**Kick-off: robotic lawn mower**

A garden brand wants a robotic lawn mower to sell under its own name to owners of small and medium gardens who want the lawn cut without attending to it. A contract manufacturer will build 100,000 a year. The brand already sells a boundary wire and a charging station, and the mower must work with both.

**Work**
- Lawns up to 500 m², with slopes to 35 %; at least 0.3 m/s on the level.
- Cutting width at least 200 mm. The owner can set the cutting height, at least from 25 to 45 mm.
- 18 V battery, 20 W mean consumption, one hour of mowing per charge.

**Size**
- At most 640 x 480 x 280 mm and 10.5 kg, to suit the brand's carton and one-person carrying.

**Station**
- The mower drives in forwards. Two sprung contacts press inwards on faces 96 mm apart, 178 mm above the ground and 40 mm behind the mower's foremost point. Supply is 28 V, up to 1.5 A.

**Safety**
- EN 50636-2-107. The mower must notice a collision from any side and being lifted, and have an obvious hand stop. Nobody may reach the height setting while the blades are powered.

**Environment**
- Outdoors from spring to autumn in sun, rain and wet grass, and hosed clean. IP45.

**Ownership**
- The owner changes blades with one common hand tool and removes nothing else.
- The brand sells several colours. The coloured top must change without opening anything watertight.

**Cost**
- Ex-works cost of 190 euros, for a shop price near 750. Spend on what the owner notices: climbing, reliability and quiet cutting. Save on what the owner touches only now and then.

Processes and suppliers are open. Please come back with a layout, the load cases and a check against each line above.

**Design reasoning**

**What the lawn asks of the machine**

I size everything at the limit of 10.5 kg, which is 103 N.

- *Hill.* A 35 % slope pulls back with 103 x 0.33 = 34 N. Rolling in grass at a tenth of the weight adds 10 N. With wheels of 105 mm radius, 44 x 0.105 / 2 = 2.3 N m for each driven wheel.
- *Collision.* At 0.38 m/s, ½ x 10.5 x 0.38² = 0.8 J. How much of it the buffers take, and whether the pin behind them stands the rest, is still to be worked out.
- *Carrying.* Someone will lift the mower by one corner of its shell, so one mount must hold 103 N. That pulls its rubber with 103 / 177 = 0.6 N/mm², still to be cleared with the buffers' maker.

**Decisions**

1. **A sealed box under a floating shell.** The shell is the bumper on every side. It stands on four rubber buffers that let it move 5 mm each way, until a ring under it meets a pin on the box. Each buffer sits on a sprung plunger that rises 6 mm. Two magnets on the shell and three-axis field sensors inside the box read both motions through the wall. A fixed shell with a front bumper loses: it misses side and rear contact, and its switches need seals. The four lift springs start at 4 x 4.4 = 17.6 N. With about 20 N of shell the lift ends near 45 N, before the wheels leave the ground.

2. **Two driven wheels behind, two casters ahead.** One central caster would need to stand 43 mm further forward for the same 35 mm clearance to the blades. It would take the place of the charging inlet and front sensors. It would also cut the support beside the cutter from about 150 mm each side to 97 mm.

3. **Gearmotors in line with the wheels.** A direct wheel motor loses: a 42 mm brushless motor gives about 0.08 N m, 29 times too little. A 36 mm motor with a 130:1 planetary gearbox gives 3 N m rated and 4.5 peak at 35 rpm, or 0.38 m/s. At peak, each of four M3 gearbox screws takes 4.5 / 0.0175 / 4 = 64 N, and each flange screw 33 N. A 6801 bearing carries the axle 31.5 mm inboard of the tread's middle. The gearbox's own bearings take the remaining moment, which its supplier must confirm. The motors end 44 mm from the centreline, so the 56 mm wide battery fits between them.

4. **Three small swinging blades.** A rigid steel bar of 220 x 40 x 2 mm at 2,500 rpm stores about 19 J. A 2.4 g blade stores 0.7 J and folds back from a stone. Each pulls 0.0024 x 0.093 x 262² = 15 N on its screw. The tips run at 110 mm radius, a 220 mm cut. The motor drives the disc directly, so there is no belt to pay for or seal.

5. **A skid plate that stands still.** A 192 mm aluminium plate under the disc turns on two bearings of its own, so grass doesn't brake the cutter. Three 13 mm holes in it let a 3 mm key reach the blade screws.

6. **Height by a hand-turned cam.** Motor and disc slide together on two 8 mm rods. A knob turns a spiral cam through 270° for 30 mm of travel, 20 to 50 mm. An electric lift loses on cost. The load, about 1 kg plus 8 N of spring at the top, is 18 N. The cam lifts 30.5 mm off the cutter's axis, in the rods' plane, so each bush on the long guide sees about 18 x 30.5 / 44.5 = 12 N. A detent every 7.5° gives 0.8 mm a click.

7. **Stop first, then reach in.** The knob and keypad lie under a hatch that opens only when the stop button is pressed. The button works two switches in series, one under each end. They, or the open hatch, clear a circuit that cuts the motors' supply. It can be set again only with the hatch shut.

8. **Plastic by duty.** The shell, its covers and the console are ASA, for sunlight. The box is glass-filled polypropylene, which takes up hardly any water and, unlike aluminium, doesn't screen the boundary-wire coils. Filled nylon takes the concentrated loads of the motor flanges, motor cup, bridge and cutting disc. Acetal serves most parts that slide.

9. **Water kept out of the box.** A 4 mm foam cord in the box's joint is squeezed to 2.7 mm by 14 screws. O-rings seal the motor flanges and inlet, lip seals the axles, and a rubber bellows the moving cutter. In the roof, the console has its own cord, the knob's shaft an O-ring and the stop switches rubber sleeves. A membrane lets the box breathe.

**Wiring**

- Stainless plates on the nose meet the station's contacts. Their lead crosses to the box with slack, through a sealed M8 plug.
- The blade motor's loom has a loop for the 30 mm travel.
- Different circuits on a board have plugs with different numbers of ways. The two drive motors' plugs are alike and can be swapped, so assembly must check them. The blade motor's plug has ten ways, two of them empty, a number used nowhere else on the main board. With the drive motors' eight, a swap after a repair could start the blades when only the wheels should turn.

**Making 100,000 a year**

- *Shells, box halves and gear:* injection moulded. Most features open along the draw. Slides are kept for the motor seats, the shoe that rides on the cam, the top's hooks and a few barbs and side holes.
- *Blades, skid plate, contacts:* stamped from strip. The plate's tool also presses the chamfers round its blade holes, on both faces, so that it fits either way up.
- *Wheel hubs:* sintered, for their flats and hexagon.
- *Disc hub:* turned, so that the disc runs true.
- *Blade screws:* cold headed. *Caster spindles:* one 8 mm stainless rod, bent.
- *Bought:* motors, battery, buffers, seals, two 6801 bearings for the axles, and one size, 698, in the ten other places.

**Assembly**

1. Press the lower swivel bearings into the box, then fit the casters and upper bearings.
2. Fit both gearmotors over their O-rings.
3. Fit the bellows. Build motor, cam, rods and bridge on the bench, lower them in as one unit, and tie the bellows from below.
4. Fit inlet, battery, boards and looms. Lay the cord and close the box.
5. Fit stop button, console, knob and hatch.
6. Fit disc, blades, skid plate and wheels.
7. Fit the posts, screw the shell to them, plug in the charging lead, and clip on the top.

For service, the top pries off at two slots. Four screws and one plug then free the shell, and the box's screws are open.

**Check against the brief**

- *500 m²:* to be tested. One hour sweeps 0.38 x 0.22 x 3,600 = 300 m² before overlap.
- *35 % slope:* torque met, 2.3 against 3 N m. Grip on wet grass to be tested.
- *0.3 m/s:* met, 0.38.
- *Cutting width and height:* met, 220 mm and 20 to 50 mm. Knob effort is estimated at 0.6 N m with grease, to be tested.
- *18 V, 20 W, one hour:* 18 x 2.1 = 38 Wh holds 1.9 hours at 20 W. The 20 W mean is to be tested, since the blade motor at full rating delivers 21 W alone.
- *Size:* met, 573 x 430 x 247 mm; 583 x 440 mm with the float.
- *Mass:* met, 9.4 kg.
- *Station contacts:* position met, 96 mm apart, 18 to 68 mm behind the foremost point, and upright from 175 to 180 mm. That leaves only 2 mm above the contact's centre, so docking is to be tested. If the contacts slip off, the plates must stand higher.
- *Station supply:* met, about 1.1 A at 28 V.
- *Boundary wire:* to be tested, with two coils at the front and one at the rear.
- *EN 50636-2-107, collision and lift sensing:* to be tested, as are reach to the blades, thrown objects and stopping time.
- *Hand stop:* obvious, an orange-red button about 100 mm wide on top; that it stops the blades is to be tested.
- *Height setting out of reach:* met by the latched hatch, since the switches open at 2.3 mm of the button's travel and the latch lets go at 3.0; the cut-off circuit behind it is to be tested.
- *IP45 and outdoor life:* to be tested.
- *Reliability and quiet cutting:* not shown; wear and noise are to be measured.
- *Blade change:* met with a 3 mm key; the 10 mm screw heads pass the plate's 13 mm holes.
- *Coloured top:* met for the top cover; console and hatch keep one neutral grey.
- *190 euros:* not costed. The manual height setting, direct blade drive, small battery and shared bearing serve it.

**Weak spots still open**

- The skid plate clears the blade screws by 3.1 mm. I estimate that a blow of 130 N at its rim would close that, which is still to be tested. The 103 N mower dropping on to a stone can strike harder, and a screw head that catches in the plate could throw a blade. A plain head, 2.2 mm tall with a 0.6 mm chamfer, would meet the rim of a hole with 1.6 mm of upright side. So the heads taper at 41° from 10 to 5.6 mm, and the holes' rims have 0.8 mm chamfers at 45°. On these slopes they push each other apart as long as friction stays below 1 / tan 45° = 1. Before release this must be proved in such a drop with the disc running.
- A 27 N push on the open hatch, 210 mm from its hinge, puts 27 x 210 / 8.9 = 640 N on its stops. Whether the hinge lugs and the console's ledge hold that must be worked out before release; if not, the stops must sit further from the hinge.
- Some shut-off faces in the shell's mould are nearly upright, and the inner walls of the lower box have sharp roots. Both miss what a lasting mould and box need. With the toolmaker I still have to work out the angle of those faces, with the openings that it widens, and the radius of those roots. The model doesn't have either yet.

design.py (build123d, millimetres) builds the pieces and their assembly, and ends with product, the parts list, where each made piece names the folder of its shop programs. Its other words: bodies: what moves as one, the first standing still; joins: how the copies of a body hold; joints: a tree, each at 0 in the pose drawn; stops: copies that meet at the end of a range; couples: gears, screws, belts and cables; followers: pushed along until they touch; rolls: how it runs on the floor; springs: their two ends; cables: drawn only; order: each copy with the way it comes from, and how far; show: about six seconds of the product at work; along: threaded on before the wire is fixed; slings: cloth or cord fast to two bodies; in_place: wound, tied or threaded where it sits; yearly: how many are made in a year; spec: the ratings, loads, sizes and flows of such a product; turn: leaves its place by turning; drives: what moves each axis; unit: two parts of one bought reducer or screw. Part 1 of 4:

FILE: design.py
"""Four-wheeled robotic lawn mower: a sealed chassis with two driven wheels, two casters and a blade disc, under a floating body.

+x is the mower's right, +y forward; the origin lies on the ground under the middle of the rear axle.
"""

import math
from functools import cache

from build123d import *


# ---------------------------------------------------------------- sizes
# Mouldings and their screws
WALL, THIN = 3.2, 2.5
SCREW, PILOT, CLEAR, BOSS = 3.9, 3.3, 4.4, 8.4  # large screw for plastics
SMALL_SCREW, SMALL_PILOT, SMALL_CLEAR, SMALL_BOSS = 2.9, 2.45, 3.3, 6.2  # small screw for plastics
PLAY = 0.3  # between moulded faces that run
WASHER_D, WASHER_T = 12, 1  # ISO 7093 M4
SEAT_PLAY, CRUSH, CRUSH_RIB = 0.05, 0.12, 1.6  # a side round a bearing, what it crushes off the six ribs of its seat, and their width

# Drive wheels
AXLE_Z = 105  # also the radius over the lugs
WHEEL_X, WHEEL_HALF = 177, 15
TREAD_R, FACE_R = 100.3, 90
LUGS, LUG_PHASE, LUG_WIDTH = 16, 86, 4.2  # in each of two staggered rows
TAB = [(-26, 96), (-12, 78, 4), (12, 78, 4), (26, 96), (0, 108)]
DISH = [(40, 1), (84, 13), (FACE_R, 14)]  # radius and height of the grey face
POCKETS = 6
POCKET_MOUTH = [(8, 43, 2), (29, 80, 13)]
POCKET_FLOOR = [(3, 55, -2), (6, 60, -2)]
FACE_SCREW_R, CAP_HOLE_R = 64, 25
CAP_TOP_R, CAP_R, LOBE_R = 23, 37, 48
LOBE, CAP_GROOVE = [(14.5, 25.5), (7, LOBE_R + 0.5, 3)], (3, 0.8)  # the width and depth of the channel round the cap
AXLE_D, AXLE_FLATS, HUB_LENGTH, AXLE_THREAD = 12, 9, 14, 12.5
HUB_HEXAGON, HUB_FLANGE, AXLE_WASHER = 19, (32, 2.5), (24, 2)  # the steel hub in each wheel, and its ISO 7093 M8 washer

# Gearmotors, along the axle from the seat on the chassis wall
SEAT_X, SEAT_BORE, SEAT_SCREWS = 134, 46, 24
FLANGE_SIDE, FLANGE_T = 58, 3.5
GEAR_D, GEAR_LENGTH, GEAR_FLANGE_D, GEAR_PCD, GEAR_PILOT, GEAR_RATIO = 36, 38, 41, 35, 22, 130
DRIVE_MOTOR_LENGTH = 52
GASKET, GASKET_RECESS, GASKET_HOLE = (26, 41, 1), 0.8, 3.2  # bore, outside, thickness
AXLE_BEARING_AT, AXLE_SEAL_AT, NOSE_END = 9, 16.5, 24

# Chassis
FLOOR_Z, DECK_Z, RIM_Z, ROOF_Z = 68, 141.5, 146, 200
TUB = [(92, -88, 15), (120, -50, 20), (120, 60, 60), (110, 218, 30), (56, 276, 30), (56, 352, 24)]
ROOF_SLOPE = [(205, ROOF_Z, 60), (362, 156)]
GROOVE, RIM_WIDTH, CORD = 4.8, 7.2, 4
RIM_SCREWS = [(48, -98.5), (130.5, -41), (130.5, 46), (125.1, 145), (89, 255.9), (66.5, 302), (28, 362.5)]
FRONT_WING = [(100, 184), (152, 197, 12), (150, 346, 20), (40, 346), (40, 270)]
REAR_WING = [(70, -80), (108, -93, 8), (141, -92, 12), (141, -56, 8), (108, -56)]
CUTTER_BOX = (164, 124, 128)  # width, length, top
INLET_Z, INLET_HOLE, VENT_AT = 100, 10.3, (92, 110)
HANDLE, HANDLE_FOOT_Z = [(60, -80), (60, -110.5, 10)], 79.5
BATTERY_AT, BATTERY = (0, 10, 76), (56, 74, 36)
CLAMP_Z, CLAMP_SCREW_Y = 92, 47

# Boards: half width, height, half width over the ears, place of the back face, ribs behind it
BOARD_T, BOARD_FOOT_Z, BOARD_EAR, BOARD_LEAN = 1.6, 75, (46, 58), 0.6
MAIN_BOARD = (78.2, 92, 89, -76, (-44, 0, 44))
FRONT_BOARD = (30.2, 82, 41, 324, (-17, 17))
DISPLAY_BOARD, DISPLAY_Y, DISPLAY_BOARD_Z, DISPLAY_SCREWS = (98, 66), 93, 211.5, (44, 28)
DISPLAY, WINDOW = (76, 48, 7.5), (66, 38)
KEYPAD, KEYPAD_Y, KEYPAD_SLOT_Y = (77, 69, 0.8), 31, 56
KEY, KEY_PITCH = (13, 11), (18, 16)
HATCH_MAGNET, HATCH_MAGNET_AT = (10, 3), (43, 85, 224)

# Casters
CASTER_AT, TRAIL, CASTER_R, CASTER_HALF = (128, 325), 25, 40, 23
ROD_D, ROD_BEND, ROD_TOP, ROD_ELBOW_Z, ROD_OFFSET, ROD_END = 8, 12, 145, 90, 39, -16
SWIVEL_BEARINGS, SWIVEL_WASHER, CROSS_PIN = (108, 134), (16, 1.6), (2, 16)
WHEEL_BEARINGS = (13, -11)
CASTER_BOSS, CASTER_NOSE, RING_LEAD = 24.7, 1.5, (2, 20)  # the hub's boss at its root, how far it stands past its bearing, and length and angle of its lead-in for the O-ring (ISO 3601-2)
DRUM_R, TYRE_BORE_R, CASTER_SCREW_R, CASTER_SCREW_Z, TYRE_GROOVES = 36.9, 36, 24.5, -8, 18
BEARING_698, BEARING_6801 = (8, 19, 6), (12, 21, 5)

# Cutting unit, drawn at the middle of its 20 to 50 range
CUTTER_Y, CUT_Z, CUT_TRAVEL, CUT_R = 155, 35, 15, 110
BLADE, BLADE_EYE, BLADE_BEVEL = (35, 18, 0.6), 8, 15
BLADE_R = CUT_R - BLADE[0] + BLADE_EYE
DISC_R, DISC_Z, DISC_TOP_Z, DISC_SCREW_R = 100, 36.2, 50, 14
HUB_D, HUB_TOP_Z, SET_SCREW_Z, SHAFT_D = 38, 60, 55, 8
SKID_R, SKID_Z, SKID_T, SKID_SCREW_R, SKID_BEARING_Z = 96, 27.5, 2, 18, 30
BLADE_MOTOR_D, BLADE_MOTOR_Z, BLADE_MOTOR_LENGTH, BLADE_MOTOR_PCD = 42, 66.5, 53, 25
CUP_R, CUP_TOP_Z = 26, 114
WELL_R, WELL_TOP_Z, COLLAR_HEIGHT, RING_SCREW = 50, 88, 6, (61.5, 52)
GUIDE_X, GUIDE_D, GUIDE_FOOT_Z, GUIDE_LENGTH = 66, 8, 72, 120
GUIDE_LAND, NYLON_GRIP = 6.5, 0.04  # the straight part of a rod's socket, and how tight, a side, a rod sits in filled nylon
GUIDE_ENDS = (101, 153)  # the outer faces of the long guide's two bushes
FLANGED_BUSH_BORE = 8  # shaft diameter: the rods are ISO 2338 pins of class h8
FLANGED_BUSH_OD = 10  # housing bore
FLANGED_BUSH_OVER = (0.08, 0.12)  # how much larger outside and bore are as sold: pressed into its housing, the bore closes to E10
FLANGED_BUSH_L = 7.5  # length in all, flange included
FLANGED_BUSH_FLANGE = 15  # flange diameter
FLANGED_BUSH_T = 1  # flange thickness
FLANGED_BUSH_CH = 0.8  # length of the lead-in outside
CAM_R, CAM_FOOT_Z, CAM_MID_Z, CAM_TURN, SHOE = 30.5, 140, 160, 135, (6, 5)
BRIDGE_Z, BRIDGE_LEGS, BRIDGE_FOOT_Z = 184, (54, 44), 142
LEG_SLOT, LEG_CLEAR = (10, 9, 2), 4.8  # length, width and depth of the slot in each foot, and its screw's hole, ISO 273 coarse
HEIGHT_TEETH, HEIGHT_WHEEL_R, TOOTH, PEG_R = 48, 38.5, 1.4, 24
KNOB_R, KNOB_SHAFT_D, KNOB_SHAFT_TOP_Z, KNOB_TOP_Z = 21, 15, 230.8, 234
KNOB_NECK, KNOB_NECK_Z, KNOB_CORD, KNOB_KEYS, KNOB_KEY = 12.6, 223, 1.5, (90, 200, 340), (2.5, 4.6)
CAM_KEY, CAM_KEY_Z = (10, 3.8), (171, 178.5)  # diameter, and its one flat from the axis
DETENT_HALF, DETENT_SCREW_Y, DETENT_SPRING_Y = 6, -50, (-60, -74)

# Body posts
POSTS = [(126, -76), (138, 215)]
LIFT, FLOAT, FLOAT_TURN, GUIDE_TUBE_Z = 6, 5, 0.8, 118
PLUNGER_D, PLUNGER_FOOT_Z, BUFFER_Z = 11, 112, 145
BUFFER, BUFFER_PLATE, BUFFER_HEAD, BUFFER_BUSH, BUFFER_THREAD = (15, 30), 1.5, 3, 6.2, 6  # rubber buffer mount, M4, with a hexagon for its upper plate
POST_SEAT_Z = BUFFER_Z + BUFFER[1]
FLOAT_STOP_Y, FLOAT_STOP_D, FLOAT_STOP_Z = 258, 12, 198
MAGNET, FRONT_MAGNET, REAR_MAGNET = (15, 5), (0, 320, 177), (0, -104, 160)

# Body and top cover
SEAM, REBATE = 1, 4
# The arch's front edge stands 12 from the lugs, more than the body floats
ARCH = [(120, 0), (118, 112, 100), (108, 158, 100), (85, 205, 6), (-25, 214, 80), (-72, 203, 60), (-119, 161, 20), (-170, 161), (-170, 0)]
BROW, BROW_HEIGHT = [(90, 190), (88, 211, 5), (40, 213), (5, 209), (5, 190)], 0.7  # the hem along the top of each arch
NOTCH = [(111, 135), (57, 184, 6)]
PRY_SLOT = [(82, -116), (124, -109), (122, -97), (81, -104)]
PRY_SLOT_Z = 207
COVER_OPENING = [(66, -125), (71, -22, 100), (84, 25, 150), (85, 110, 200), (78, 196, 12)]
BODY_OPENING = [(63.5, -108.5, 3), (63.5, -92, 10), (100, -42, 20), (126, 10, 40), (128, 150, 40), (95, 206, 30)]
HOOKS = [(120, 356, 146, -90), (146, 24, 205, 0), (124, -48, 205, 0)]  # x, y, height of the catch, heading of the barb
HOOK_WIDTH, HOOK_T, BARB = 10, 2.2, 0.6
PANEL_SCREWS = [(34, -113, 168), (104, -106, 150)]
PANEL_LUG = (14, 6, 2.3)  # a channel: width, flanges and thickness at its foot
PANEL_FOOT_Z = 65.5
SPRUE_Y, DRAIN_D = 218, 7
NOSE = [(45, 356, 5), (45, 415, 5)]
NOSE_TOP_Z, NOSE_T, NOSE_SCREWS = 181, 2.2, [(26, 372), (26, 402)]
BUSH_AT, BUSH_HOLE, TERMINAL_T = (0, 387, 171), (10, 9, 2), 0.75  # strain relief bush, with its hole and panel, and ring terminals of the charging lead
NOSE_CAP = [(49, 358, 2), (49, 423, 4)]
PLATE_T, PLATE_X, PLATE_LENGTH, PLATE_DROP = 0.6, 48, 50, 6

# Console, hatch and stop button
CONSOLE = [(58, -102, 6), (65.5, -22, 100), (78.5, 25, 150), (79.5, 110, 200), (72.5, 188, 10)]
CONSOLE_DECK_Z = 222
CONSOLE_TAIL = [(-106, 202), (-85, 224, 5), (10, 239.5)]
HATCH_EDGE = [(35, -29, 4), (45, -17, 4), (100, -20), (100, 220)]
CONSOLE_SCREWS, CONSOLE_SCREW_Z = [(64, 28), (64, 134)], 214
CONSOLE_SEAL, CONSOLE_SEAL_Y, CONSOLE_CORD = (108, 88), 88, 3
HINGE_Y, HINGE_Z, HINGE_X, HINGE_PIN, HINGE_BORE, HATCH_OPEN = 180, 229, (43.4, 52), 3, 3.15, 75
HEEL_R, HEEL_ANGLE = (8, 10), 36  # the face of each hinge lug that stops the open hatch: from and to how far from the rod, and how far above level when shut
BUTTON_FOOT = [(48, -72, 3), (53, -35, 3)]
BUTTON_TOP = [(44, -64, 235), (48, -41, 239)]
BUTTON_GUIDE, BUTTON_SKIRT_Z, BUTTON_SPRING_Z, BUTTON_TRAVEL = (36, -53), 214, 222, 4
BUTTON_GUIDE_Z, BUTTON_STOPS = 212, [(42, -71), (42, -36)]
SWITCH_AT, SWITCH_CASE, SWITCH_FREE, SWITCH_STROKE = (23, -53), (6.4, 19.8, 10.2), 14.6, 3  # it opens after 0.9
SLEEVE_GAP, SLEEVE_SQUEEZE, SLEEVE_HEIGHT = 1.5, 0.2, 5  # rubber round each switch
LATCH_SCREW, LATCH_SPRING_Y, LATCH_TRAVEL, LATCH_NOSE, CATCH_Z = (11, -44), (-58, -74), 2.9, -24.5, 211
SLIDER_T, SLIDER_WASHER = 2.8, (9, 0.8)  # latch and detent, under ISO 7093 M3 washers
COIL_R, COIL_WIRE, COIL_TURNS, COIL_X, COIL_LEG = 2.6, 1.2, 12, -40, 24  # hatch spring

# Coil springs: wire, outside diameter, active coils, free length, fitted length
LIFT_SPRING = (1.0, 21, 3.5, 40, DECK_Z - WALL - PLUNGER_FOOT_Z)
CUTTER_SPRING = (0.6, 10.1, 12, 48, BRIDGE_Z - WALL - GUIDE_ENDS[1])
BUTTON_SPRING = (0.7, 10, 6, 30, BUTTON_SPRING_Z - ROOF_Z)
SLIDER_SPRING = (0.5, 5.4, 9, 22, LATCH_SPRING_Y[0] - LATCH_SPRING_Y[1])
DETENT_SPRING = (0.6, 5.4, 9, 20, DETENT_SPRING_Y[0] - DETENT_SPRING_Y[1])


# ---------------------------------------------------------------- sketching
CUT, COMMON = Mode.SUBTRACT, Mode.INTERSECT
SIDES = (-1, 1)


def slope(degrees):
    return math.tan(math.radians(degrees))


def polar(r, degrees):
    return r * math.cos(math.radians(degrees)), r * math.sin(math.radians(degrees))


def ring(r, count, start=0):
    return [polar(r, start + 360 * k / count) for k in range(count)]


def both(*spots):
    """Each spot on the left and on the right."""
    return [(side * s[0], *s[1:]) for s in spots for side in SIDES]


def whole(half):
    """A symmetric outline from its right half."""
    return [*half, *((-c[0], *c[1:]) for c in reversed(half))]


def rect(width, length, r=0, at=(0, 0)):
    return [(at[0] + u * width / 2, at[1] + v * length / 2, r) for u, v in ((1, -1), (1, 1), (-1, 1), (-1, -1))]


def strip(a, b, thickness):
    """The outline of a rib from a to b."""
    a, b = Vector(a), Vector(b)
    n = (b - a).normalized().cross(Vector(0, 0, thickness / 2))
    return [(p.X, p.Y) for p in (a + n, b + n, b - n, a - n)]


def contour(corners, grow=0.0):
    """A closed outline through corners (x, y, and a radius if it is round), moved outward by grow."""
    if sum(a[0] * b[1] - a[1] * b[0] for a, b in zip(corners, [*corners[1:], corners[0]])) < 0:
        corners = corners[::-1]
    points, turns = [Vector(c[:2]) for c in corners], []
    for k, corner in enumerate(corners):
        u, v = (points[k] - points[k - 1]).normalized(), (points[(k + 1) % len(points)] - points[k]).normalized()
        tip = points[k] + (u + v).cross(Vector(0, 0, grow)) / (1 + u.dot(v))
        turn = math.atan2(u.cross(v).Z, u.dot(v))
        r = max(corner[2] + grow * math.copysign(1, turn), 0.3) if any(corner[2:]) else 0
        run = r * math.tan(abs(turn) / 2)
        turns.append((tip - u * run, tip + (v - u).normalized() * r * (1 / math.cos(turn / 2) - 1), tip + v * run) if r else (tip,))
    edges = []
    for turn, after in zip(turns, [*turns[1:], turns[0]]):
        if len(turn) > 1:
            edges.append(Edge.make_three_point_arc(*turn))
        edges.append(Edge.make_line(turn[-1], after[0]))
    return Wire(edges)


def section(*corners):
    """The half section, as radius and height, of a round piece."""
    return Plane.XZ * Face(contour(corners))


def prism(corners, z0, z1, draft=1.0, grow=0.0, on=Plane.XY):
    """An outline drawn from its root at z0 to z1, narrowing by the draft."""
    if not draft:
        return Solid.extrude(on.offset(z0) * Face(contour(corners, grow)), on.z_dir * (z1 - z0))
    return Solid.make_loft([on.offset(z0) * contour(corners, grow), on.offset(z1) * contour(corners, grow - abs(z1 - z0) * slope(draft))], ruled=True)


def post(d, z0, z1, draft=1.0, at=(0, 0), on=Plane.XY):
    """A round boss or pin of diameter d at its root z0, narrowing to z1 by the draft."""
    base, length = Plane(on.from_local_coords((*at[:2], z0)), x_dir=on.x_dir, z_dir=on.z_dir * math.copysign(1, z1 - z0)), abs(z1 - z0)
    return Solid.make_cone(d / 2, d / 2 - length * slope(draft), length, base) if draft else Solid.make_cylinder(d / 2, length, base)


def pilot(z0, z1, at=(0, 0), d=PILOT, on=Plane.XY):
    """The cored hole for a thread-forming screw that enters at z0."""
    return post(d, z0, z1, 0.7, at, on)


def tower(foot, top, at):
    """A tall screw boss on a hollow stem: its outside, and the core that enters from below."""
    return post(14, foot, top - 14, 1, at).fuse(post(BOSS + 0.6, top - 14, top, 1, at)), post(8.6, foot - 2, top - 17, 1, at)


def crush_ribs(bearing, shoulder, way, crush=CRUSH):
    """The ribs that grip a bearing or rod in its moulded seat, from the shoulder to a lead-in short of the mouth."""
    r, end = CRUSH_RIB / 2, shoulder + way * (bearing[2] - 0.2)
    rib = Solid.revolve(section((0, shoulder), (r, shoulder), (r, end - way), (r - 0.35, end), (0, end)), 360, Axis.Z)
    return [Pos(at) * rib for at in ring(bearing[1] / 2 - crush + r, 6, 15)]


def keyed(d, across, z0, z1, draft=0.0):
    """A shaft or socket with two flats, narrowing from z0 to z1."""
    return post(d, z0, z1, draft) & prism(rect(across, 2 * d), z0, z1, draft)


def flatted(d, flat, z0, z1, draft=0.0):
    """A shaft or socket with one flat, which fits only one way round."""
    return post(d, z0, z1, draft) & prism(rect(2 * d, 2 * d, 0, (flat - d, 0)), z0, z1, draft)


def hexagon(across, at=(0, 0)):
    return [(at[0] + x, at[1] + y) for x, y in ring(across / math.sqrt(3), 6)]


def facing(at, way):
    """A place whose z axis points that way."""
    return Plane(at, z_dir=way).location


UP, DOWN = (0, 0, 1), (0, 0, -1)
ALONG_Y = Plane((0, 0, 0), x_dir=(-1, 0, 0), z_dir=(0, 1, 0))  # sketch -x and z, draw along y


def axle_plane(side, x):
    """Square to the axle at that distance from the middle: y up, z outward."""
    return Plane((side * x, 0, AXLE_Z), x_dir=(0, side, 0), z_dir=(side, 0, 0))


# ---------------------------------------------------------------- sculpted skins
# A skin is a net of character lines: one rib of points for each station along its right half.
# A blend is how far a corner is rounded each side of its line: 0 leaves a crease, FLOW runs on to the neighbours.
FLOW = None


def eased(line, blends):
    """The straight and curved spans of a polyline with blended corners, as control points."""
    spans, last = [], None
    for a, b, ra, rb in zip(line, line[1:], blends, blends[1:]):
        p, q = (a + (b - a) * min((ra or 0) / (b - a).length, 0.45), b + (a - b) * min((rb or 0) / (b - a).length, 0.45))
        if ra is FLOW or rb is FLOW:
            p = q = (a + b) / 2 if ra is rb else q if ra is FLOW else p
        if ra != 0:
            spans.append([last, a, p])
        if ra is not FLOW and rb is not FLOW:
            spans.append([p, q])
        last = q
    return spans


def patches(net, along, across):
    """The net as rows of tangent Bezier patches."""
    ribs = [eased(rib, across) for rib in net]
    strips = [[eased([rib[k][m] for rib in ribs], along) for m in range(len(span))] for k, span in enumerate(ribs[0])]
    return [[[line[j] for line in strip] for j in range(len(strip[0]))] for strip in strips]


def sunk(net, depth):
    """The net moved inward by depth, mitred at its creases."""
    def point(j, i):
        normals, shift, here = [], Vector(), net[j][i]
        for a, b in ((-1, -1), (-1, 1), (1, -1), (1, 1)):
            if 0 <= j + a < len(net) and 0 <= i + b < len(net[0]):
                corner = (net[j + a][i] - here).cross(net[j][i + b] - here)
                cell = (net[j + a][i] - net[j][i + b]).cross(net[j + a][i + b] - here)
                normals.append(((corner.normalized() + cell.normalized() * 0.3) * a * b).normalized())
        for _ in range(12):
            shift += sum((n * (depth - n.dot(shift)) for n in normals), Vector()) / len(normals)
        return here + Vector(shift.X if here.X else 0, shift.Y, shift.Z)
    return [[point(j, i) for i in range(len(net[0]))] for j in range(len(net))]


def shifted(net, *way):
    return [[p + Vector(way) for p in rib] for rib in net]


def netted(ribs):
    return [[Vector(p) for p in rib] for rib in ribs]


def skin(outer, inner, along, across):
    """The solid between two nets, right half and left half."""
    a, b = patches(outer, along, across), patches(inner, along, across)
    grids = [p for side in (a, b) for strip in side for p in strip]
    for end in (0, -1):
        grids += [[p[end], q[end]] for p, q in zip(a[end], b[end])]
        grids += [[[line[end] for line in p[end]], [line[end] for line in q[end]]] for p, q in zip(a, b)]
    grids = [g for g in grids if any(abs(p.X) > 1e-6 for line in g for p in line)]
    return Solid(Shell([Face.make_bezier_surface([[(side * p.X, p.Y, p.Z) for p in line] for line in g]) for g in grids for side in (1, -1)]))


def under(net, depth, along, across):
    """What lies within depth under a skin, from the middle of its wall; a negative depth gives what lies over it."""
    middle = sunk(net, WALL / 2)
    return skin(middle, shifted(middle, 0, 0, -depth), along, across)


# Top cover, from the nose round to the tail: seam, fender ridge, valley, shoulder, crown, inner line.
COVER = [
    [(0, 419, 132), (0, 416, 138), (0, 413, 144), (0, 409, 152), (0, 310, 218), (0, 170, 245)],
    [(105, 419, 132), (104, 416, 138), (102, 413, 144), (100, 409, 152), (50, 310, 218), (20, 170, 245)],
    [(182, 404, 133), (180, 402, 139), (177, 399, 146), (174, 396, 153), (100, 295, 217), (40, 165, 244)],
    [(199, 335, 147), (196, 333, 154), (192, 330, 162), (188, 327, 171), (114, 262, 220), (50, 155, 244)],
    [(198, 268, 160), (194, 267, 168), (190, 265, 177), (185, 263, 185), (116, 225, 226), (55, 145, 244)],
    [(171, 165, 186), (165, 162, 199), (159, 159, 212), (153, 155, 224), (106, 150, 237), (58, 125, 244)],
    [(175, 108, 201), (165, 108, 211), (154, 110, 219), (145, 110, 229), (102, 112, 238), (60, 100, 244)],
    [(188, 54, 236), (172, 47, 242), (141, 56, 224), (132, 56, 232), (98, 56, 238), (60, 56, 243)],
    [(191, -44, 235), (171, -32, 245), (126, -12, 222), (118, -12, 230), (92, -10, 234), (58, 0, 237)],
    [(162, -81, 223), (147, -65, 237), (115, -54, 223), (108, -51, 227), (86, -42, 230), (56, -25, 233)],
    [(122, -103, 211), (116, -89, 225), (105, -80, 224), (100, -76, 225), (80, -62, 228), (54, -40, 231)],
    [(52, -110, 210), (52, -102, 223), (52, -93, 224), (52, -86, 225), (52, -72, 227), (52, -50, 230)]]
COVER_BLENDS = [0, FLOW, FLOW, FLOW, 25, 18, 5, 9, FLOW, FLOW, 14, 0], [0, 2.5, 3, 3, FLOW, 0]
# Body, at the same stations and on across the rear: foot, guard, guard's root, bevel. Its seam is the cover's.
BODY = [
    [(0, 430, 36), (0, 428, 90), (0, 425, 99), (0, 424, 122)],
    [(112, 430, 36), (111, 428, 90), (109, 425, 99), (108, 424, 122)],
    [(199, 411, 36), (197, 409, 90), (193, 408, 99), (192, 407, 122)],
    [(215, 335, 38), (212, 335, 88), (211, 335, 100), (208, 335, 138)],
    [(215, 262, 38), (212, 262, 88), (211, 262, 102), (207, 264, 150)],
    [(209, 172, 38), (207, 174, 81), (180, 168, 119), (177, 166, 171)],
    [(182, 117, 47), (180, 117, 119), (179, 117, 125), (178, 111, 186)],
    [(204, 60, 150), (203, 60, 160), (202, 60, 170), (196, 58, 230)],
    [(211, -57, 150), (210, -56, 160), (208, -55, 175), (201, -51, 231)],
    [(179, -102, 140), (178, -101, 150), (177, -99, 165), (170, -92, 214)],
    [(125, -125, 130), (125, -124, 140), (124, -123, 155), (122, -117, 194)],
    [(68, -136, 130), (68, -135, 140), (68, -134, 155), (68, -129, 191)],
    [(65, -136, 130), (65, -135, 140), (65, -134, 155), (65, -129, 191)],
    [(0, -139, 130), (0, -138, 140), (0, -137, 155), (0, -132, 190)]]
# The scoop in the rear band, at the last three stations: its edge, the seam and the root of the rebate.
SCOOP = [[(68, -120, 201), (68, -109, 209), (68, -105, 206)], [(65, -122, 199), (65, -104, 206), (65, -100, 204)], [(0, -125, 198), (0, -104, 206), (0, -100, 204)]]
DECK = [  # the body's top, under the cover
    [(0, 404, 138), (0, 308, 205), (0, 170, 233)], [(97, 404, 138), (50, 308, 205), (20, 170, 233)], [(168, 391, 139), (99, 293, 204), (40, 165, 232)],
    [(182, 328, 155), (113, 260, 207), (50, 155, 232)], [(179, 266, 169), (115, 224, 213), (55, 145, 232)], [(153, 160, 198), (106, 150, 224), (58, 125, 232)],
    [(150, 108, 210), (102, 112, 226), (60, 100, 232)], [(140, 56, 215), (98, 56, 222), (60, 56, 230)], [(126, -12, 213), (92, -10, 215), (58, 0, 220)],
    [(115, -54, 211), (86, -42, 211), (56, -25, 212)], [(108, -84, 207), (80, -62, 208), (54, -40, 210)], [(68, -94, 206), (60, -72, 207), (45, -50, 208)],
    [(65, -92, 204), (55, -72, 206), (40, -50, 207)], [(0, -92, 204), (0, -72, 205), (0, -50, 206)]]
BODY_BLENDS = COVER_BLENDS[0][:-1] + [0, 0, 0], [0, 4, 4, 3, 0, 0, 0, 0, FLOW, 0]
# Rear panel, from the middle outward: top, step, pad's foot, under the pad, ledge's root, ledge, wall, foot.
PANEL = [
    [(0, -136, 190), (0, -141, 150), (0, -143, 129), (0, -120, 123), (0, -119, 111), (0, -138, 91), (0, -128, 82), (0, -126, 68)],
    [(63, -134, 190), (51, -139, 150), (44, -142, 130), (50, -120, 123), (56, -119, 111), (60, -137, 92), (76, -127, 82), (82, -125, 68)],
    [(70, -130, 190), (61, -128, 147), (63, -121, 136), (68, -120, 124), (76, -119, 111), (80, -135, 92), (84, -131, 84), (94, -128, 66)],
    [(124, -119, 190), (124, -118, 146), (124, -113, 136), (124, -113, 124), (125, -114, 109), (128, -122, 93), (128, -117, 84), (128, -115, 64)],
    [(148, -106, 190), (146, -103, 142), (143, -99, 133), (143, -99, 122), (144, -100, 107), (147, -103, 95), (146, -99, 85), (146, -98, 65)],
    [(152, -84, 188), (151, -84, 142), (150, -84, 133), (150, -84, 122), (150, -84, 107), (151, -84, 95), (150, -84, 85), (150, -84, 67)]]
PANEL_BLENDS = [0, 2, 3, FLOW, FLOW, 0], [0, 4, 3, 3, 4, 3, 3, 0]
# Hatch, from rear to front: middle, crown, shoulder, edge.
HATCH = [
    [(0, -36, 235), (36, -36, 235), (58, -36, 232), (61, -36, 227)],
    [(0, 28, 245), (42, 28, 245), (76, 24, 238), (79, 24, 232)],
    [(0, 115, 248), (42, 115, 248), (77, 110, 242), (80, 110, 236)],
    [(0, 190, 239), (35, 190, 239), (69, 186, 238), (72, 186, 233)]]
HATCH_BLENDS = [0, FLOW, FLOW, 0], [0, FLOW, 2, 0]


@cache
def body_net():
    """The body's ribs, carried on over the seam into the rebate that takes the cover's edge, and across the deck."""
    cover, seams = netted(COVER), []
    for low, top, root in zip(netted(BODY), cover[:-1], sunk(cover, REBATE)):
        seam = top[0] - (top[1] - top[0]).normalized() * SEAM
        seams.append([(low[-1] + seam) / 2, seam, root[0]])
    return [low + seam + deck for low, seam, deck in zip(netted(BODY), seams + netted(SCOOP), netted(DECK))]


@cache
def side_wall(proud):
    """The body's wall below the seam, standing so far proud."""
    net = [rib[:6] for rib in body_net()]
    return skin(sunk(net, -proud), sunk(net, WALL / 2), BODY_BLENDS[0], BODY_BLENDS[1][:6])


def under_deck(depth):
    return under([rib[3:] for rib in body_net()], depth, BODY_BLENDS[0], [0, *BODY_BLENDS[1][4:]])


# ---------------------------------------------------------------- body
def hook_plane(x, y, z, heading):
    """At a cover hook's catch: x points the way of its barb."""
    return Plane((x, y, z), x_dir=(math.copysign(1, x) * polar(1, heading)[0], polar(1, heading)[1], 0), z_dir=UP)


def below_band(drop=0.0):
    """The room under the wheel arches and the rear band."""
    return [Pos(0, 0, -drop) * s for s in (prism(ARCH, -250, 250, 0, on=Plane.YZ), prism(whole(NOTCH), -170, -100, 0, on=ALONG_Y))]


def moulded_body():
    hooks = [hook_plane(*h) for h in both(*HOOKS)]
    nose_screws, seat_top, post_foot = both(*NOSE_SCREWS), POST_SEAT_Z + WALL, POST_SEAT_Z - BUFFER_HEAD + PLAY
    width, flange, t = PANEL_LUG
    channel = whole([(width / 2 - t, 0), (width / 2 - t, -flange), (width / 2, -flange), (width / 2, t)])
    with BuildPart() as hanging:
        add([post(23, post_foot, 225, -3, at) for at in both(*POSTS)])
        add([prism(rect(HOOK_T + 6, HOOK_WIDTH + 5.4, 2, (-HOOK_T / 2 - 0.3, 0)), 0, 30, -0.5, on=h) for h in hooks])
        add(post(FLOAT_STOP_D + 2 * FLOAT + 4.6, FLOAT_STOP_Z, 230, -1, (0, FLOAT_STOP_Y)))
        add(post(MAGNET[0] + 4.4, FRONT_MAGNET[2] - 2, 205, -1, FRONT_MAGNET))
        add([Pos(x, y + 0.05) * prism(channel, z - 7, 215, -0.5) for x, y, z in both(*PANEL_SCREWS)])  # lugs for the rear panel
    with BuildPart() as body:
        add(skin(body_net(), sunk(body_net(), WALL), *BODY_BLENDS))
        add([side_wall(BROW_HEIGHT) & prism(BROW, side * 165, side * 250, 0, on=Plane.YZ) for side in SIDES])
        add([s - prism(rect(270, 200, 0, (0, 10)), 195, 230, 0) for s in below_band()], mode=CUT)
        add(prism(whole(BODY_OPENING), 190, 245, 1.5), mode=CUT)
        add(hanging.part & under_deck(80))
        add(prism(whole(NOSE), 120, NOSE_TOP_Z, 1) & under_deck(-80))
        add(prism(whole(NOSE), 120, NOSE_TOP_Z - NOSE_T, 1, grow=-WALL), mode=CUT)
        add(post(21.4, NOSE_TOP_Z - 1, BUSH_AT[2] - BUSH_HOLE[2], 1, BUSH_AT))  # well for the charging lead's bush
        add([prism([(side * x, y) for x, y in PRY_SLOT], PRY_SLOT_Z, PRY_SLOT_Z + 8, -2) for side in SIDES], mode=CUT)
        add([s for at in both(*POSTS) for s in (post(17.6, seat_top, 230, -3, at), post(CLEAR, seat_top + 1, POST_SEAT_Z - 1, 0, at))], mode=CUT)
        for at in both(*POSTS):  # a socket with a lead-in finds each buffer's hexagon and holds it against the screw
            add([prism(hexagon(BUFFER[0] + 0.3, at), post_foot, POST_SEAT_Z, 1), prism(hexagon(BUFFER[0] + 1.9, at), post_foot, post_foot + 1, 45)], mode=CUT)
        add([prism(rect(HOOK_T + 1.6, HOOK_WIDTH + 0.6, 0, (-HOOK_T / 2 - 0.55, 0)), -1, 34, -0.6, on=h) for h in hooks], mode=CUT)
        add(post(FLOAT_STOP_D + 2 * FLOAT, FLOAT_STOP_Z, 235, -1, (0, FLOAT_STOP_Y)), mode=CUT)
        add(post(MAGNET[0] + 0.1, FRONT_MAGNET[2], 210, -1, FRONT_MAGNET), mode=CUT)
        add([post(d, NOSE_TOP_Z + 1, NOSE_TOP_Z - WALL - 1, 0, at) for d, spots in ((SMALL_CLEAR, nose_screws), (6.6, both(TERMINAL_AT))) for at in spots], mode=CUT)
        add([post(17, NOSE_TOP_Z + 1, BUSH_AT[2], 1, BUSH_AT), Pos(BUSH_AT) * keyed(*BUSH_HOLE[:2], 1, -BUSH_HOLE[2] - 1)], mode=CUT)
    return body.part


def make_body():
    with BuildPart() as body:
        add(moulded_body())
        add(post(DRAIN_D, 240, 205, 0, (0, SPRUE_Y)), mode=CUT)
        add([post(CLEAR, y - 1, y + 4, 0, (-x, z), ALONG_Y) for x, y, z in both(*PANEL_SCREWS)], mode=CUT)
    return body.part


def make_top_cover():
    net, hooks = netted(COVER), [hook_plane(*h) for h in both(*HOOKS)]
    with BuildPart() as cover:
        add(skin(net, sunk(net, WALL), *COVER_BLENDS))
        add(prism(whole(COVER_OPENING), 210.5, 250, -0.6, grow=2) & under(net, 13, *COVER_BLENDS))  # lip round the hatch
        with BuildPart(mode=Mode.PRIVATE) as arms:
            add([prism(rect(HOOK_T - 0.5, HOOK_WIDTH - 0.5, 0, (-HOOK_T / 2, 0)), -4, 45, -0.5, on=h) for h in hooks])
        add(arms.part & under(net, 60, *COVER_BLENDS))
        barb = [(-1, -3.6), (-0.4, -3.6), (BARB + PLAY, -0.8), (BARB + PLAY, -0.1), (-1, -0.1)]
        add([h * prism(barb, 1 - HOOK_WIDTH / 2, HOOK_WIDTH / 2 - 1, 0, on=Plane.XZ) for h in hooks])
        add(prism(whole(COVER_OPENING), 200, 250, 0.6, grow=0.2), mode=CUT)
        add(prism(whole([(NOSE_CAP[0][0], NOSE[0][1], 4), (NOSE_CAP[0][0], 440)]), 120, 200, 0.6, grow=1.2), mode=CUT)
        add(prism(rect(200, 10, 0, (0, COVER[0][0][1] + 3.6)), 125, 140, 0.6), mode=CUT)  # flat for the gate
    return cover.part


def make_rear_panel():
    net = netted(PANEL)
    middle = sunk(net, WALL / 2)
    x, y, z = REAR_MAGNET
    with BuildPart() as bosses:
        add([post(BOSS - 0.6, v, -150, -0.6, (-u, w), ALONG_Y) for u, v, w in both(*PANEL_SCREWS)])
        add(post(MAGNET[0] + 3.4, y, -150, -0.6, (x, z), ALONG_Y))
    with BuildPart() as room:
        add(below_band(SEAM))
        split(bisect_by=Plane.XY.offset(PANEL_FOOT_Z))
    with BuildPart() as panel:
        add(skin(net, sunk(net, WALL), *PANEL_BLENDS))
        add(room.part, mode=COMMON)
        add(bosses.part & skin(middle, shifted(middle, 0, 60, 0), *PANEL_BLENDS))
        add([pilot(v, depth, (-u, w), on=ALONG_Y) for screw, depth in zip(PANEL_SCREWS, (-135, -118)) for u, v, w in both(screw)], mode=CUT)
        add([post(MAGNET[0] + 0.1, y, y - MAGNET[1], 0, (x, z), ALONG_Y), post(MAGNET[0] - 1.2, y, -136, 0.6, (x, z), ALONG_Y)], mode=CUT)
    return panel.part


def make_nose_cap():
    foot, top = NOSE_TOP_Z + PLATE_T, 193
    with BuildPart() as cap:
        add(prism(whole(NOSE_CAP), foot + 2, foot + 5, 2))
        add(prism(whole([(38, 357, 2), (38, 421, 4)]), foot + 2, top, 20))
        add(prism(whole([(31, 350), (31, 430)]), top - 1.2, top + 1, -30), mode=CUT)  # between the two ridges
        add(prism(whole([(38, 357, 2), (38, 421, 4)]), foot + 2, top - 3.8, 20, grow=-2.7), mode=CUT)
        add([post(SMALL_BOSS + 0.3, top - 3, foot, 1, at) for at in both(*NOSE_SCREWS)])
        add([pilot(foot, top - 3.4, at, SMALL_PILOT) for at in both(*NOSE_SCREWS)], mode=CUT)
        across = prism(whole([(37.3, NOSE_TOP_Z), (37.4, foot + 2), (34.6, top - 3)]), 350, 430, 0, on=ALONG_Y)
        add([prism(rect(80, 2, 0, (0, y)), top - 3, NOSE_TOP_Z + 0.1, 1) & across for y in (360.8, 413)])  # end walls
        add([prism(rect(2, 52, 0, at), foot + 2, foot, 1) for at in both((36.6, PLATE_Y))])  # side walls, which keep the rain off the terminals
    return cap.part


PLATE_Y = (NOSE_SCREWS[0][1] + NOSE_SCREWS[1][1]) / 2
PLATE_ROOT, PLATE_BEND = 21.5, 1  # inner edge and inside radius
TERMINAL_AT, WAVE_WASHER = (NOSE_SCREWS[0][0], PLATE_Y), (7, 0.5)  # a screw, a DIN 137 washer and a nut clamp the terminal to the plate alone
PLATE_HOLES = [*NOSE_SCREWS, TERMINAL_AT]


def make_charging_plate():
    """About the middle of the nose's top; the same piece, turned round, serves on the left."""
    r, t = PLATE_BEND, PLATE_T
    with BuildPart() as plate:
        with BuildSketch(Plane.XZ):
            add(Face(contour([(PLATE_ROOT, 0), (PLATE_X - t, 0, r), (PLATE_X - t, -PLATE_DROP), (PLATE_X, -PLATE_DROP), (PLATE_X, t, r + t), (PLATE_ROOT, t)])))
        extrude(amount=PLATE_LENGTH / 2, both=True)
        with Locations(*[(x, y - PLATE_Y) for x, y in PLATE_HOLES]):
            Hole(SMALL_CLEAR / 2)
    return plate.part


def make_plunger():
    r = PLUNGER_D / 2
    with BuildPart() as plunger:
        revolve(section((CLEAR / 2 + 0.3, PLUNGER_FOOT_Z), (r - 0.7, PLUNGER_FOOT_Z), (r - 0.32, PLUNGER_FOOT_Z + 0.6), (r, DECK_Z), (9, DECK_Z), (8.9, BUFFER_Z), (CLEAR / 2, BUFFER_Z)), Axis.Z)
    return plunger.part


def make_buffer():
    """A rubber buffer on its lower plate, without the upper one."""
    (d, tall), bush = BUFFER, BUFFER[1] - BUFFER_THREAD - 1
    with BuildPart() as buffer:
        revolve(section((2, 0), (d / 2 - 0.3, 0), (d / 2 - 0.3, BUFFER_PLATE), (d / 2, BUFFER_PLATE), (d / 2, tall - BUFFER_HEAD),
                        (BUFFER_BUSH / 2 + 0.02, tall - BUFFER_HEAD), (BUFFER_BUSH / 2 + 0.02, bush), (0, bush), (0, BUFFER_THREAD), (2, BUFFER_THREAD)), Axis.Z)
    return buffer.part


def make_buffer_head():
    """The upper plate with its tapped bush, from its face downward."""
    with BuildPart() as head:
        add([prism(hexagon(BUFFER[0]), 0, -BUFFER_HEAD, 0), post(BUFFER_BUSH, 0, -BUFFER_THREAD - 1, 0)])
        Hole(2, BUFFER_THREAD)
    return head.part


def make_spring(wire, outer, coils, free, fitted):
    with BuildPart() as spring:
        with BuildSketch():
            Circle(outer / 2)
            Circle(outer / 2 - wire, mode=CUT)
        extrude(amount=fitted)
    return spring.part


def make_lift_spring():
    return make_spring(*LIFT_SPRING)


def make_cutter_spring():
    return make_spring(*CUTTER_SPRING)


def make_detent_spring():
    return make_spring(*DETENT_SPRING)


def make_button_spring():
    return make_spring(*BUTTON_SPRING)


def make_latch_spring():
    return make_spring(*SLIDER_SPRING)


# ---------------------------------------------------------------- drive wheels, z outward from the middle of the tread
TAB_ANGLES, LOBE_ANGLES = (0, 120, 240), (180, 300, 60)  # from straight up
FACE_T, FACE_SCREWS = 2.4, ring(FACE_SCREW_R, 3, 30)


def turned(shape, angles):
    return [Rot(Z=a) * shape for a in angles]


def make_wheel():
    h, disc, tab_top = WHEEL_HALF, WALL - WHEEL_HALF, WHEEL_HALF + 1.5
    edge, hub_top = TREAD_R - h * slope(1.5), HUB_LENGTH - h
    lugs = [Solid.make_loft([contour(rect(AXLE_Z - 99, LUG_WIDTH, 0.8, ((AXLE_Z + 99) / 2, 0))),
                             Pos(Z=side * (h - 3)) * contour(rect(AXLE_Z - 99.6, 3, 0.8, ((AXLE_Z + 98.4) / 2, 0)))], ruled=True) for side in SIDES]
    with BuildPart() as dish:
        add(post(2 * FACE_R + 0.7, tab_top + 1, disc, 1))
        add(turned(prism(TAB, disc - 1, tab_top + 2, 1, grow=0.5), TAB_ANGLES), mode=CUT)
        add(prism(hexagon(HUB_HEXAGON + 2 * WALL + 0.3), disc - 1, hub_top, 1), mode=CUT)  # hub
        for angle in range(0, 360, 60):  # spokes under the face
            add(Rot(Z=angle) * (prism(strip((12, 0), (21, 0), 2.2), disc - 1, hub_top - 3, 0.6) + prism(strip((12, 0), (95, 0), 2.1), disc - 1, disc + 6, 0.6)), mode=CUT)
    with BuildPart() as channel:
        revolve(section((FACE_R + 2.5, -h - 1), (TREAD_R - 3, -h - 1), (TREAD_R - 3.5, h - WALL), (FACE_R + 3, h - WALL)), Axis.Z)
        add(turned(prism(TAB, -h - 1, h - 2, 1, grow=-2.2) & post(2 * TREAD_R - 6.4, -h - 1, h - 2, 1.5), TAB_ANGLES))
    with BuildPart() as wheel:
        revolve(section((0, -h), (edge, -h), (TREAD_R, 0), (edge, h, 2), (0, h)), Axis.Z)
        with BuildPart(mode=Mode.PRIVATE) as tab:
            revolve(section((70, h - 4), (edge - 0.2, h - 4), (edge - 0.4, tab_top, 2), (FACE_R - 2, tab_top), (70, tab_top - 2.5)), Axis.Z)
            add(prism(TAB, disc - 1, tab_top + 2, 1, grow=0.5), mode=COMMON)
        add(turned(tab.part, TAB_ANGLES))
        for row, lug in enumerate(lugs):
            add(turned(lug, [LUG_PHASE + (k + (1 - row) / 2) * 360 / LUGS for k in range(LUGS)]))
        add([dish.part, channel.part], mode=CUT)
        add([prism(hexagon(HUB_HEXAGON + 0.04), hub_top - 6, z, draft) for z, draft in ((hub_top, 0), (-h, -0.55))], mode=CUT)  # socket for the steel hub
        add(prism(hexagon(HUB_HEXAGON + 1.4), -h, 0.8 - h, 45), mode=CUT)
        add([post(SMALL_CLEAR, -h, disc, 0, at) for at in FACE_SCREWS], mode=CUT)
    return wheel.part


def cap_outline(grow, draft):
    """The hub cap's footprint, grown, from under the face upward."""
    return post(2 * (CAP_R + grow), -1, 6, draft).fuse(*turned(prism(whole(LOBE), -1, 6, draft, grow), LOBE_ANGLES))

def make_wheel_face():
    (x0, y0, z0), (x1, y1, z1) = mouth = [tuple(f + 1.25 * (m - f) for m, f in zip(*pair)) for pair in zip(POCKET_MOUTH, POCKET_FLOOR)]
    brim = Plane((0, y0, z0), x_dir=(1, 0, 0), z_dir=(0, z0 - z1, y1 - y0))
    pocket = Solid.make_loft([Pos(Z=POCKET_FLOOR[0][2]) * contour(whole([(x, y, 1.5) for x, y, _ in POCKET_FLOOR])),
                              brim * contour(whole([(x0, 0, 4), (x1, math.dist(mouth[0][1:], mouth[1][1:]), 4)]))], ruled=True)
    with BuildPart() as relief:
        revolve(section((0, -20), (FACE_R + 5, -20), (FACE_R + 5, DISH[-1][1]), *DISH[::-1], (0, DISH[0][1])), Axis.Z)
        add(turned(pocket, [30 + k * 360 / POCKETS for k in range(POCKETS)]), mode=CUT)
    with BuildPart() as channel:
        add(cap_outline(CAP_GROOVE[0], -3))
        add([cap_outline(0.2, 3), Pos(Z=-CAP_GROOVE[1]) * relief.part], mode=CUT)
    with BuildPart() as face:
        add(relief.part)
        add([Pos(Z=-FACE_T) * relief.part, channel.part], mode=CUT)
        add(post(2 * FACE_R, -10, WHEEL_HALF, 0), mode=COMMON)
        add([post(SMALL_BOSS + 0.5, 12, WALL - WHEEL_HALF, 0.6, at) & Pos(Z=-1) * relief.part for at in FACE_SCREWS])
        add([pilot(WALL - WHEEL_HALF, 5.5, at, SMALL_PILOT) for at in FACE_SCREWS], mode=CUT)
        add(turned(prism(TAB, 0, WHEEL_HALF, 0, grow=0.5), TAB_ANGLES), mode=CUT)
        add(post(2 * CAP_HOLE_R, -5, 5, 0), mode=CUT)
    return face.part


CAP_TOP, CAP_BARB, CAP_BARB_WIDTH = 15, 0.7, 12


def make_hub_cap():
    foot, grip, skirt = DISH[0][1], DISH[0][1] - FACE_T - 0.1, CAP_HOLE_R - 0.1

    def dome(inset):
        with BuildPart(mode=Mode.PRIVATE) as solid:
            revolve(section((0, foot), (CAP_R - inset, foot), (CAP_R - 0.45 - inset, 6.6 - inset / 2, 6 - inset), (CAP_TOP_R - inset / 3, CAP_TOP - inset, 1), (0, CAP_TOP - inset)), Axis.Z)
            root = Pos(Z=foot) * contour(whole(LOBE), -inset)
            crest = Plane((0, 0, CAP_TOP + 2.5 - inset), x_dir=(1, 0, 0), z_dir=(0, slope(11), 1)) * contour(whole([(7.5, 27), (4.6, LOBE_R - 2.5, 2.5)]), -inset)
            add(turned(Solid.make_loft([root, crest], ruled=True), LOBE_ANGLES))
        return solid.part

    with BuildPart() as cap:
        add(dome(0))
        add(dome(2.2), mode=CUT)
        revolve(section((DISH[0][0], foot), (LOBE_R + 7, foot), (LOBE_R + 7, foot + 15 * (DISH[1][1] - foot) / (DISH[1][0] - DISH[0][0]))), Axis.Z, mode=CUT)
        revolve(section((skirt - 1.3, grip - 3), (skirt - 0.4, grip - 3), (skirt - 0.08, grip - 1.5), (skirt, foot), (skirt + 0.8, foot), (skirt + 1, 11.6), (skirt - 1.6, 13)), Axis.Z)  # snap ring
        barb = section((skirt - 0.6, grip - 2.8), (CAP_HOLE_R + CAP_BARB, grip - 0.5), (CAP_HOLE_R + CAP_BARB - 0.05, grip - 0.1), (skirt - 0.6, grip + 0.05))
        add(Solid.revolve(barb, 360, Axis.Z) & prism(rect(2 * CAP_R, CAP_BARB_WIDTH), foot, grip - 3, 1))
    return cap.part


# ---------------------------------------------------------------- gearmotors, z outward from the seat on the chassis
HUB_AT = WHEEL_X - WHEEL_HALF - SEAT_X
AXLE_SHOULDER, FLATS_END = HUB_AT - HUB_FLANGE[1], HUB_AT + HUB_LENGTH - 0.3
SEAT_SPOTS, GEAR_SPOTS = [c[:2] for c in rect(2 * SEAT_SCREWS, 2 * SEAT_SCREWS)], ring(GEAR_PCD / 2, 4)
DRIVE_MOTOR_END = -GEAR_LENGTH - DRIVE_MOTOR_LENGTH


def make_motor_flange():
    spigot, bearing, seal, shoulder = SEAT_BORE / 2 - 0.1, BEARING_6801[1] / 2 + SEAT_PLAY, GEAR_PILOT / 2, AXLE_BEARING_AT + BEARING_6801[2]
    with BuildPart() as flange:
        add(prism(rect(FLANGE_SIDE, FLANGE_SIDE, 5), 0, FLANGE_T, 1))
        add(post(28.4, FLANGE_T, NOSE_END, 0.6))
        revolve(section((GEAR_FLANGE_D / 2 + 0.1, 0), (spigot, 0), (spigot - 0.1, -5), (spigot - 0.7, -6), (GEAR_FLANGE_D / 2 + 0.7, -6), (GEAR_FLANGE_D / 2 + 0.2, -5)), Axis.Z)
        with BuildPart(mode=Mode.PRIVATE) as gusset:
            add(prism(strip((12, 0), (28.5, 0), 2.2), FLANGE_T, NOSE_END - 4, 0.6))
            add(Solid.make_cone(28, 12, NOSE_END - 5 - FLANGE_T, Plane.XY.offset(FLANGE_T)), mode=COMMON)
        add(turned(gusset.part, range(45, 360, 90)))
        revolve(section((0, 0), (seal + 0.1, 0), (seal - 0.05, AXLE_BEARING_AT - 1), (bearing, AXLE_BEARING_AT), (bearing, shoulder), (bearing - 1.2, shoulder),
                        (bearing - 1.2, AXLE_SEAL_AT), (seal, AXLE_SEAL_AT), (seal, NOSE_END - 1.2), (seal + 0.4, NOSE_END), (0, NOSE_END)), Axis.Z, mode=CUT)
        add(crush_ribs(BEARING_6801, shoulder, -1))
        add([post(d, 0, FLANGE_T, 0, at) for d, spots in ((CLEAR, SEAT_SPOTS), (3.4, GEAR_SPOTS)) for at in spots], mode=CUT)
        add(make_ring(GASKET[0] - 0.6, GASKET[1] + 0.2, 0, GASKET_RECESS), mode=CUT)
    return flange.part


def make_gear_gasket():
    with BuildPart() as gasket:
        with BuildSketch():
            Circle(GASKET[1] / 2)
            Circle(GASKET[0] / 2, mode=CUT)
            with Locations(*GEAR_SPOTS):
                Circle(GASKET_HOLE / 2, mode=CUT)
        extrude(amount=GASKET[2])
    return gasket.part


def make_gear_case():
    r, end = GEAR_D / 2, -GEAR_LENGTH
    with BuildPart() as case:
        revolve(section((AXLE_D / 2 + 0.05, 2), (GEAR_PILOT / 2, 2), (GEAR_PILOT / 2, 0), (GEAR_FLANGE_D / 2, 0), (GEAR_FLANGE_D / 2, -7), (r, -7), (r, end), (5, end), (5, end + 3),
                        (r - 3, end + 3), (r - 3, -10), (AXLE_D / 2 + 0.05, -10)), Axis.Z)
        add([post(3, 0, -6.5, 0, at) for at in GEAR_SPOTS], mode=CUT)
    return case.part


def make_gear_output():
    """The planet carriers and the wheel's axle."""
    r, end = AXLE_D / 2, 3.1 - GEAR_LENGTH
    with BuildPart() as output:
        revolve(section((4.1, end), (GEAR_D / 2 - 3.2, end), (GEAR_D / 2 - 3.2, -10.1), (r, -10.1), (r, AXLE_SHOULDER), (0, AXLE_SHOULDER), (0, end + 8), (4.1, end + 8)), Axis.Z)
        add(keyed(AXLE_D, AXLE_FLATS, AXLE_SHOULDER, FLATS_END))
        chamfer(output.faces().sort_by(Axis.Z)[-1].edges(), 0.4)
        revolve(section((0, FLATS_END), (4, FLATS_END), (4, FLATS_END + AXLE_THREAD - 0.7), (3.3, FLATS_END + AXLE_THREAD), (0, FLATS_END + AXLE_THREAD)), Axis.Z)
    return output.part


def make_drive_hub():
    """The nut clamps it on the axle's shoulder; its hexagon drives the wheel, and its flange holds the wheel square."""
    with BuildPart() as hub:
        with BuildSketch():
            Circle(HUB_FLANGE[0] / 2)
        extrude(amount=-HUB_FLANGE[1])
        with BuildSketch():
            RegularPolygon(HUB_HEXAGON / 2, 6, major_radius=False)
            fillet(vertices(), 1)
        extrude(amount=HUB_LENGTH)
        add(keyed(AXLE_D + 0.04, AXLE_FLATS + 0.04, -HUB_FLANGE[1], HUB_LENGTH), mode=CUT)
    return hub.part


def make_drive_stator():
    r, face = GEAR_D / 2, -GEAR_LENGTH
    with BuildPart() as stator:
        revolve(section((2.05, face), (r, face), (r, DRIVE_MOTOR_END, 1.5), (0, DRIVE_MOTOR_END), (0, DRIVE_MOTOR_END + 2), (2.05, DRIVE_MOTOR_END + 2), (2.05, DRIVE_MOTOR_END + 10),
                        (9.3, DRIVE_MOTOR_END + 10), (9.3, face - 7), (2.05, face - 7)), Axis.Z)
    return stator.part


def make_drive_rotor():
    """Shaft, magnet and sun pinion."""
    face, end = -GEAR_LENGTH, DRIVE_MOTOR_END
    with BuildPart() as rotor:
        revolve(section((0, end + 2.5), (2, end + 2.5), (2, end + 10.1), (9, end + 10.1), (9, face - 7.1), (2, face - 7.1), (2, face + 3), (4, face + 3), (4, face + 10), (0, face + 10)), Axis.Z)
    return rotor.part


def make_shaft_seal():
    r, outer = AXLE_D / 2, GEAR_PILOT / 2
    with BuildPart() as seal:
        revolve(section((outer - 0.3, 0), (outer, 0.7), (outer, 6.3), (outer - 0.3, 7), (r + 1.5, 7), (r, 6.6), (r, 6.3), (r + 1.4, 5), (r, 2), (r + 1.6, 0.4), (r + 2.4, 0.8), (r + 2.1, 5), (outer - 1.4, 5), (outer - 1.4, 0)), Axis.Z)
    return seal.part


# ---------------------------------------------------------------- casters
ROD_PATH = [(0, 0, ROD_TOP), (0, 0, ROD_ELBOW_Z), (ROD_OFFSET, 0, ROD_ELBOW_Z), (ROD_OFFSET, -TRAIL, CASTER_R), (ROD_END, -TRAIL, CASTER_R)]
CROSS_PIN_Z = SWIVEL_BEARINGS[0] - SWIVEL_WASHER[1] - CROSS_PIN[0] / 2  # it carries the mower, through a washer under the lower bearing
CASTER_SCREWS, TYRE_HALF = ring(CASTER_SCREW_R, 3, 90), CASTER_HALF - 2


def make_caster_spindle():
    with BuildPart() as spindle:
        with BuildLine() as path:
            FilletPolyline(*ROD_PATH, radius=ROD_BEND)
        with BuildSketch(Plane.XY.offset(ROD_TOP)):
            Circle(ROD_D / 2)
        sweep(path=path.wire())
        chamfer(spindle.faces().filter_by(GeomType.PLANE).edges(), 0.5)
        add(post(CROSS_PIN[0], -ROD_D, ROD_D, 0, (0, CROSS_PIN_Z), Plane.YZ), mode=CUT)
    return spindle.part


def drum(side):
    """One half of a caster wheel: rim, flange and side wall."""
    r, h = DRUM_R, CASTER_HALF
    half = [(0, h), (r + 0.85, h, 0.6), (r + 0.9, TYRE_HALF), (r, TYRE_HALF), (r - 0.3, 0), (r - 2.5, 0), (r - 2.8, h - THIN, 1), (0, h - THIN)]
    return Solid.revolve(section(*((c[0], side * c[1], *c[2:]) for c in half)), 360, Axis.Z)


def make_caster_hub():
    h, seat, (near, far), width = CASTER_HALF, BEARING_698[1] / 2 + SEAT_PLAY, WHEEL_BEARINGS, BEARING_698[2]
    nose, (lead, angle) = far - CASTER_NOSE, RING_LEAD
    land = CASTER_BOSS / 2 - (h - 1 - nose - lead) * slope(0.6)
    with BuildPart() as hub:
        add(drum(1))
        revolve(section((0, nose), (land - lead * slope(angle), nose, 0.3), (land, nose + lead, 2), (CASTER_BOSS / 2, h - 1), (0, h - 1)), Axis.Z)
        add([post(SMALL_BOSS + 0.5, h - 1, CASTER_SCREW_Z + THIN, 0.6, at) for at in CASTER_SCREWS])
        add(turned(prism(strip((11, 0), (DRUM_R - 1, 0), 1.8), h - 1, 1, 0.6), (30, 150, 270)))
        revolve(section((0, nose), (seat + 0.4, nose), (seat + 0.35, far), (seat, far + 0.5), (seat, far + width), (seat - 0.6, far + width), (seat - 0.95, near), (seat, near), (seat, near + width), (seat + 0.5, h), (0, h)), Axis.Z, mode=CUT)
        add([*crush_ribs(BEARING_698, near, 1), *crush_ribs(BEARING_698, far + width, -1)])
        add([s for at in CASTER_SCREWS for s in (pilot(CASTER_SCREW_Z + THIN, CASTER_SCREW_Z + 14, at, SMALL_PILOT), post(3.4, h, CASTER_SCREW_Z + 15.5, 0.6, at))], mode=CUT)
    return hub.part


CASTER_SEAL_Z = WHEEL_BEARINGS[1] + 2


def make_caster_cover():
    h = CASTER_HALF
    with BuildPart() as cover:
        add(drum(-1))
        add([post(31.4, 1 - h, CASTER_SEAL_Z + 3, 0.6), *(post(10.4, 1 - h, CASTER_SCREW_Z + THIN, 0.6, at) for at in CASTER_SCREWS)])
        revolve(section((0, THIN - h), (12, THIN - h), (12.2, CASTER_SEAL_Z - 1), (13.6, CASTER_SEAL_Z - 1), (13.6, CASTER_SEAL_Z + 2), (14.1, CASTER_SEAL_Z + 3), (0, CASTER_SEAL_Z + 3)), Axis.Z, mode=CUT)
        add([s for at in CASTER_SCREWS for s in (post(6.8, -h, CASTER_SCREW_Z, 0.6, at), post(SMALL_CLEAR, CASTER_SCREW_Z, 0, 0, at))], mode=CUT)
    return cover.part


def make_caster_tyre():
    """As moulded: it is stretched over the rim."""
    h = TYRE_HALF
    with BuildPart() as tyre:
        revolve(section((TYRE_BORE_R, -h), (CASTER_R - 0.6, -h, 1), (CASTER_R, 0), (CASTER_R - 0.6, h, 1), (TYRE_BORE_R, h), (TYRE_BORE_R - 0.3, 0)), Axis.Z)
        add([post(4.4, side * (h + 1), side * 3, 1, at) for at in ring(CASTER_R + 0.5, TYRE_GROOVES, 10) for side in SIDES], mode=CUT)
    return tyre.part


def make_caster_shield():
    """Pushed on until the spindle's bend stops it; the wheel's inner bearing stands against it."""
    z, top, bore = WHEEL_BEARINGS[0] + BEARING_698[2], ROD_OFFSET - ROD_BEND + 0.9, ROD_D / 2 - 0.03
    with BuildPart() as shield:
        revolve(section((bore + 0.2, z), (5.6, z), (5.8, CASTER_HALF + 0.8), (16, CASTER_HALF + 0.8), (15.8, CASTER_HALF + 2), (7, top), (bore + 0.4, top), (bore, top - 0.5), (bore, z + 2)), Axis.Z)
    return shield.part


def make_lock_washer(d, outer):
    """Push-on washer for a plain rod."""
    with BuildPart() as washer:
        revolve(section((d / 2, 0), (d / 2 + 1.6, 0), (outer / 2, 0.9), (outer / 2, 1.3), (d / 2 + 1.5, 0.4), (d / 2, 0.9)), Axis.Z)
    return washer.part
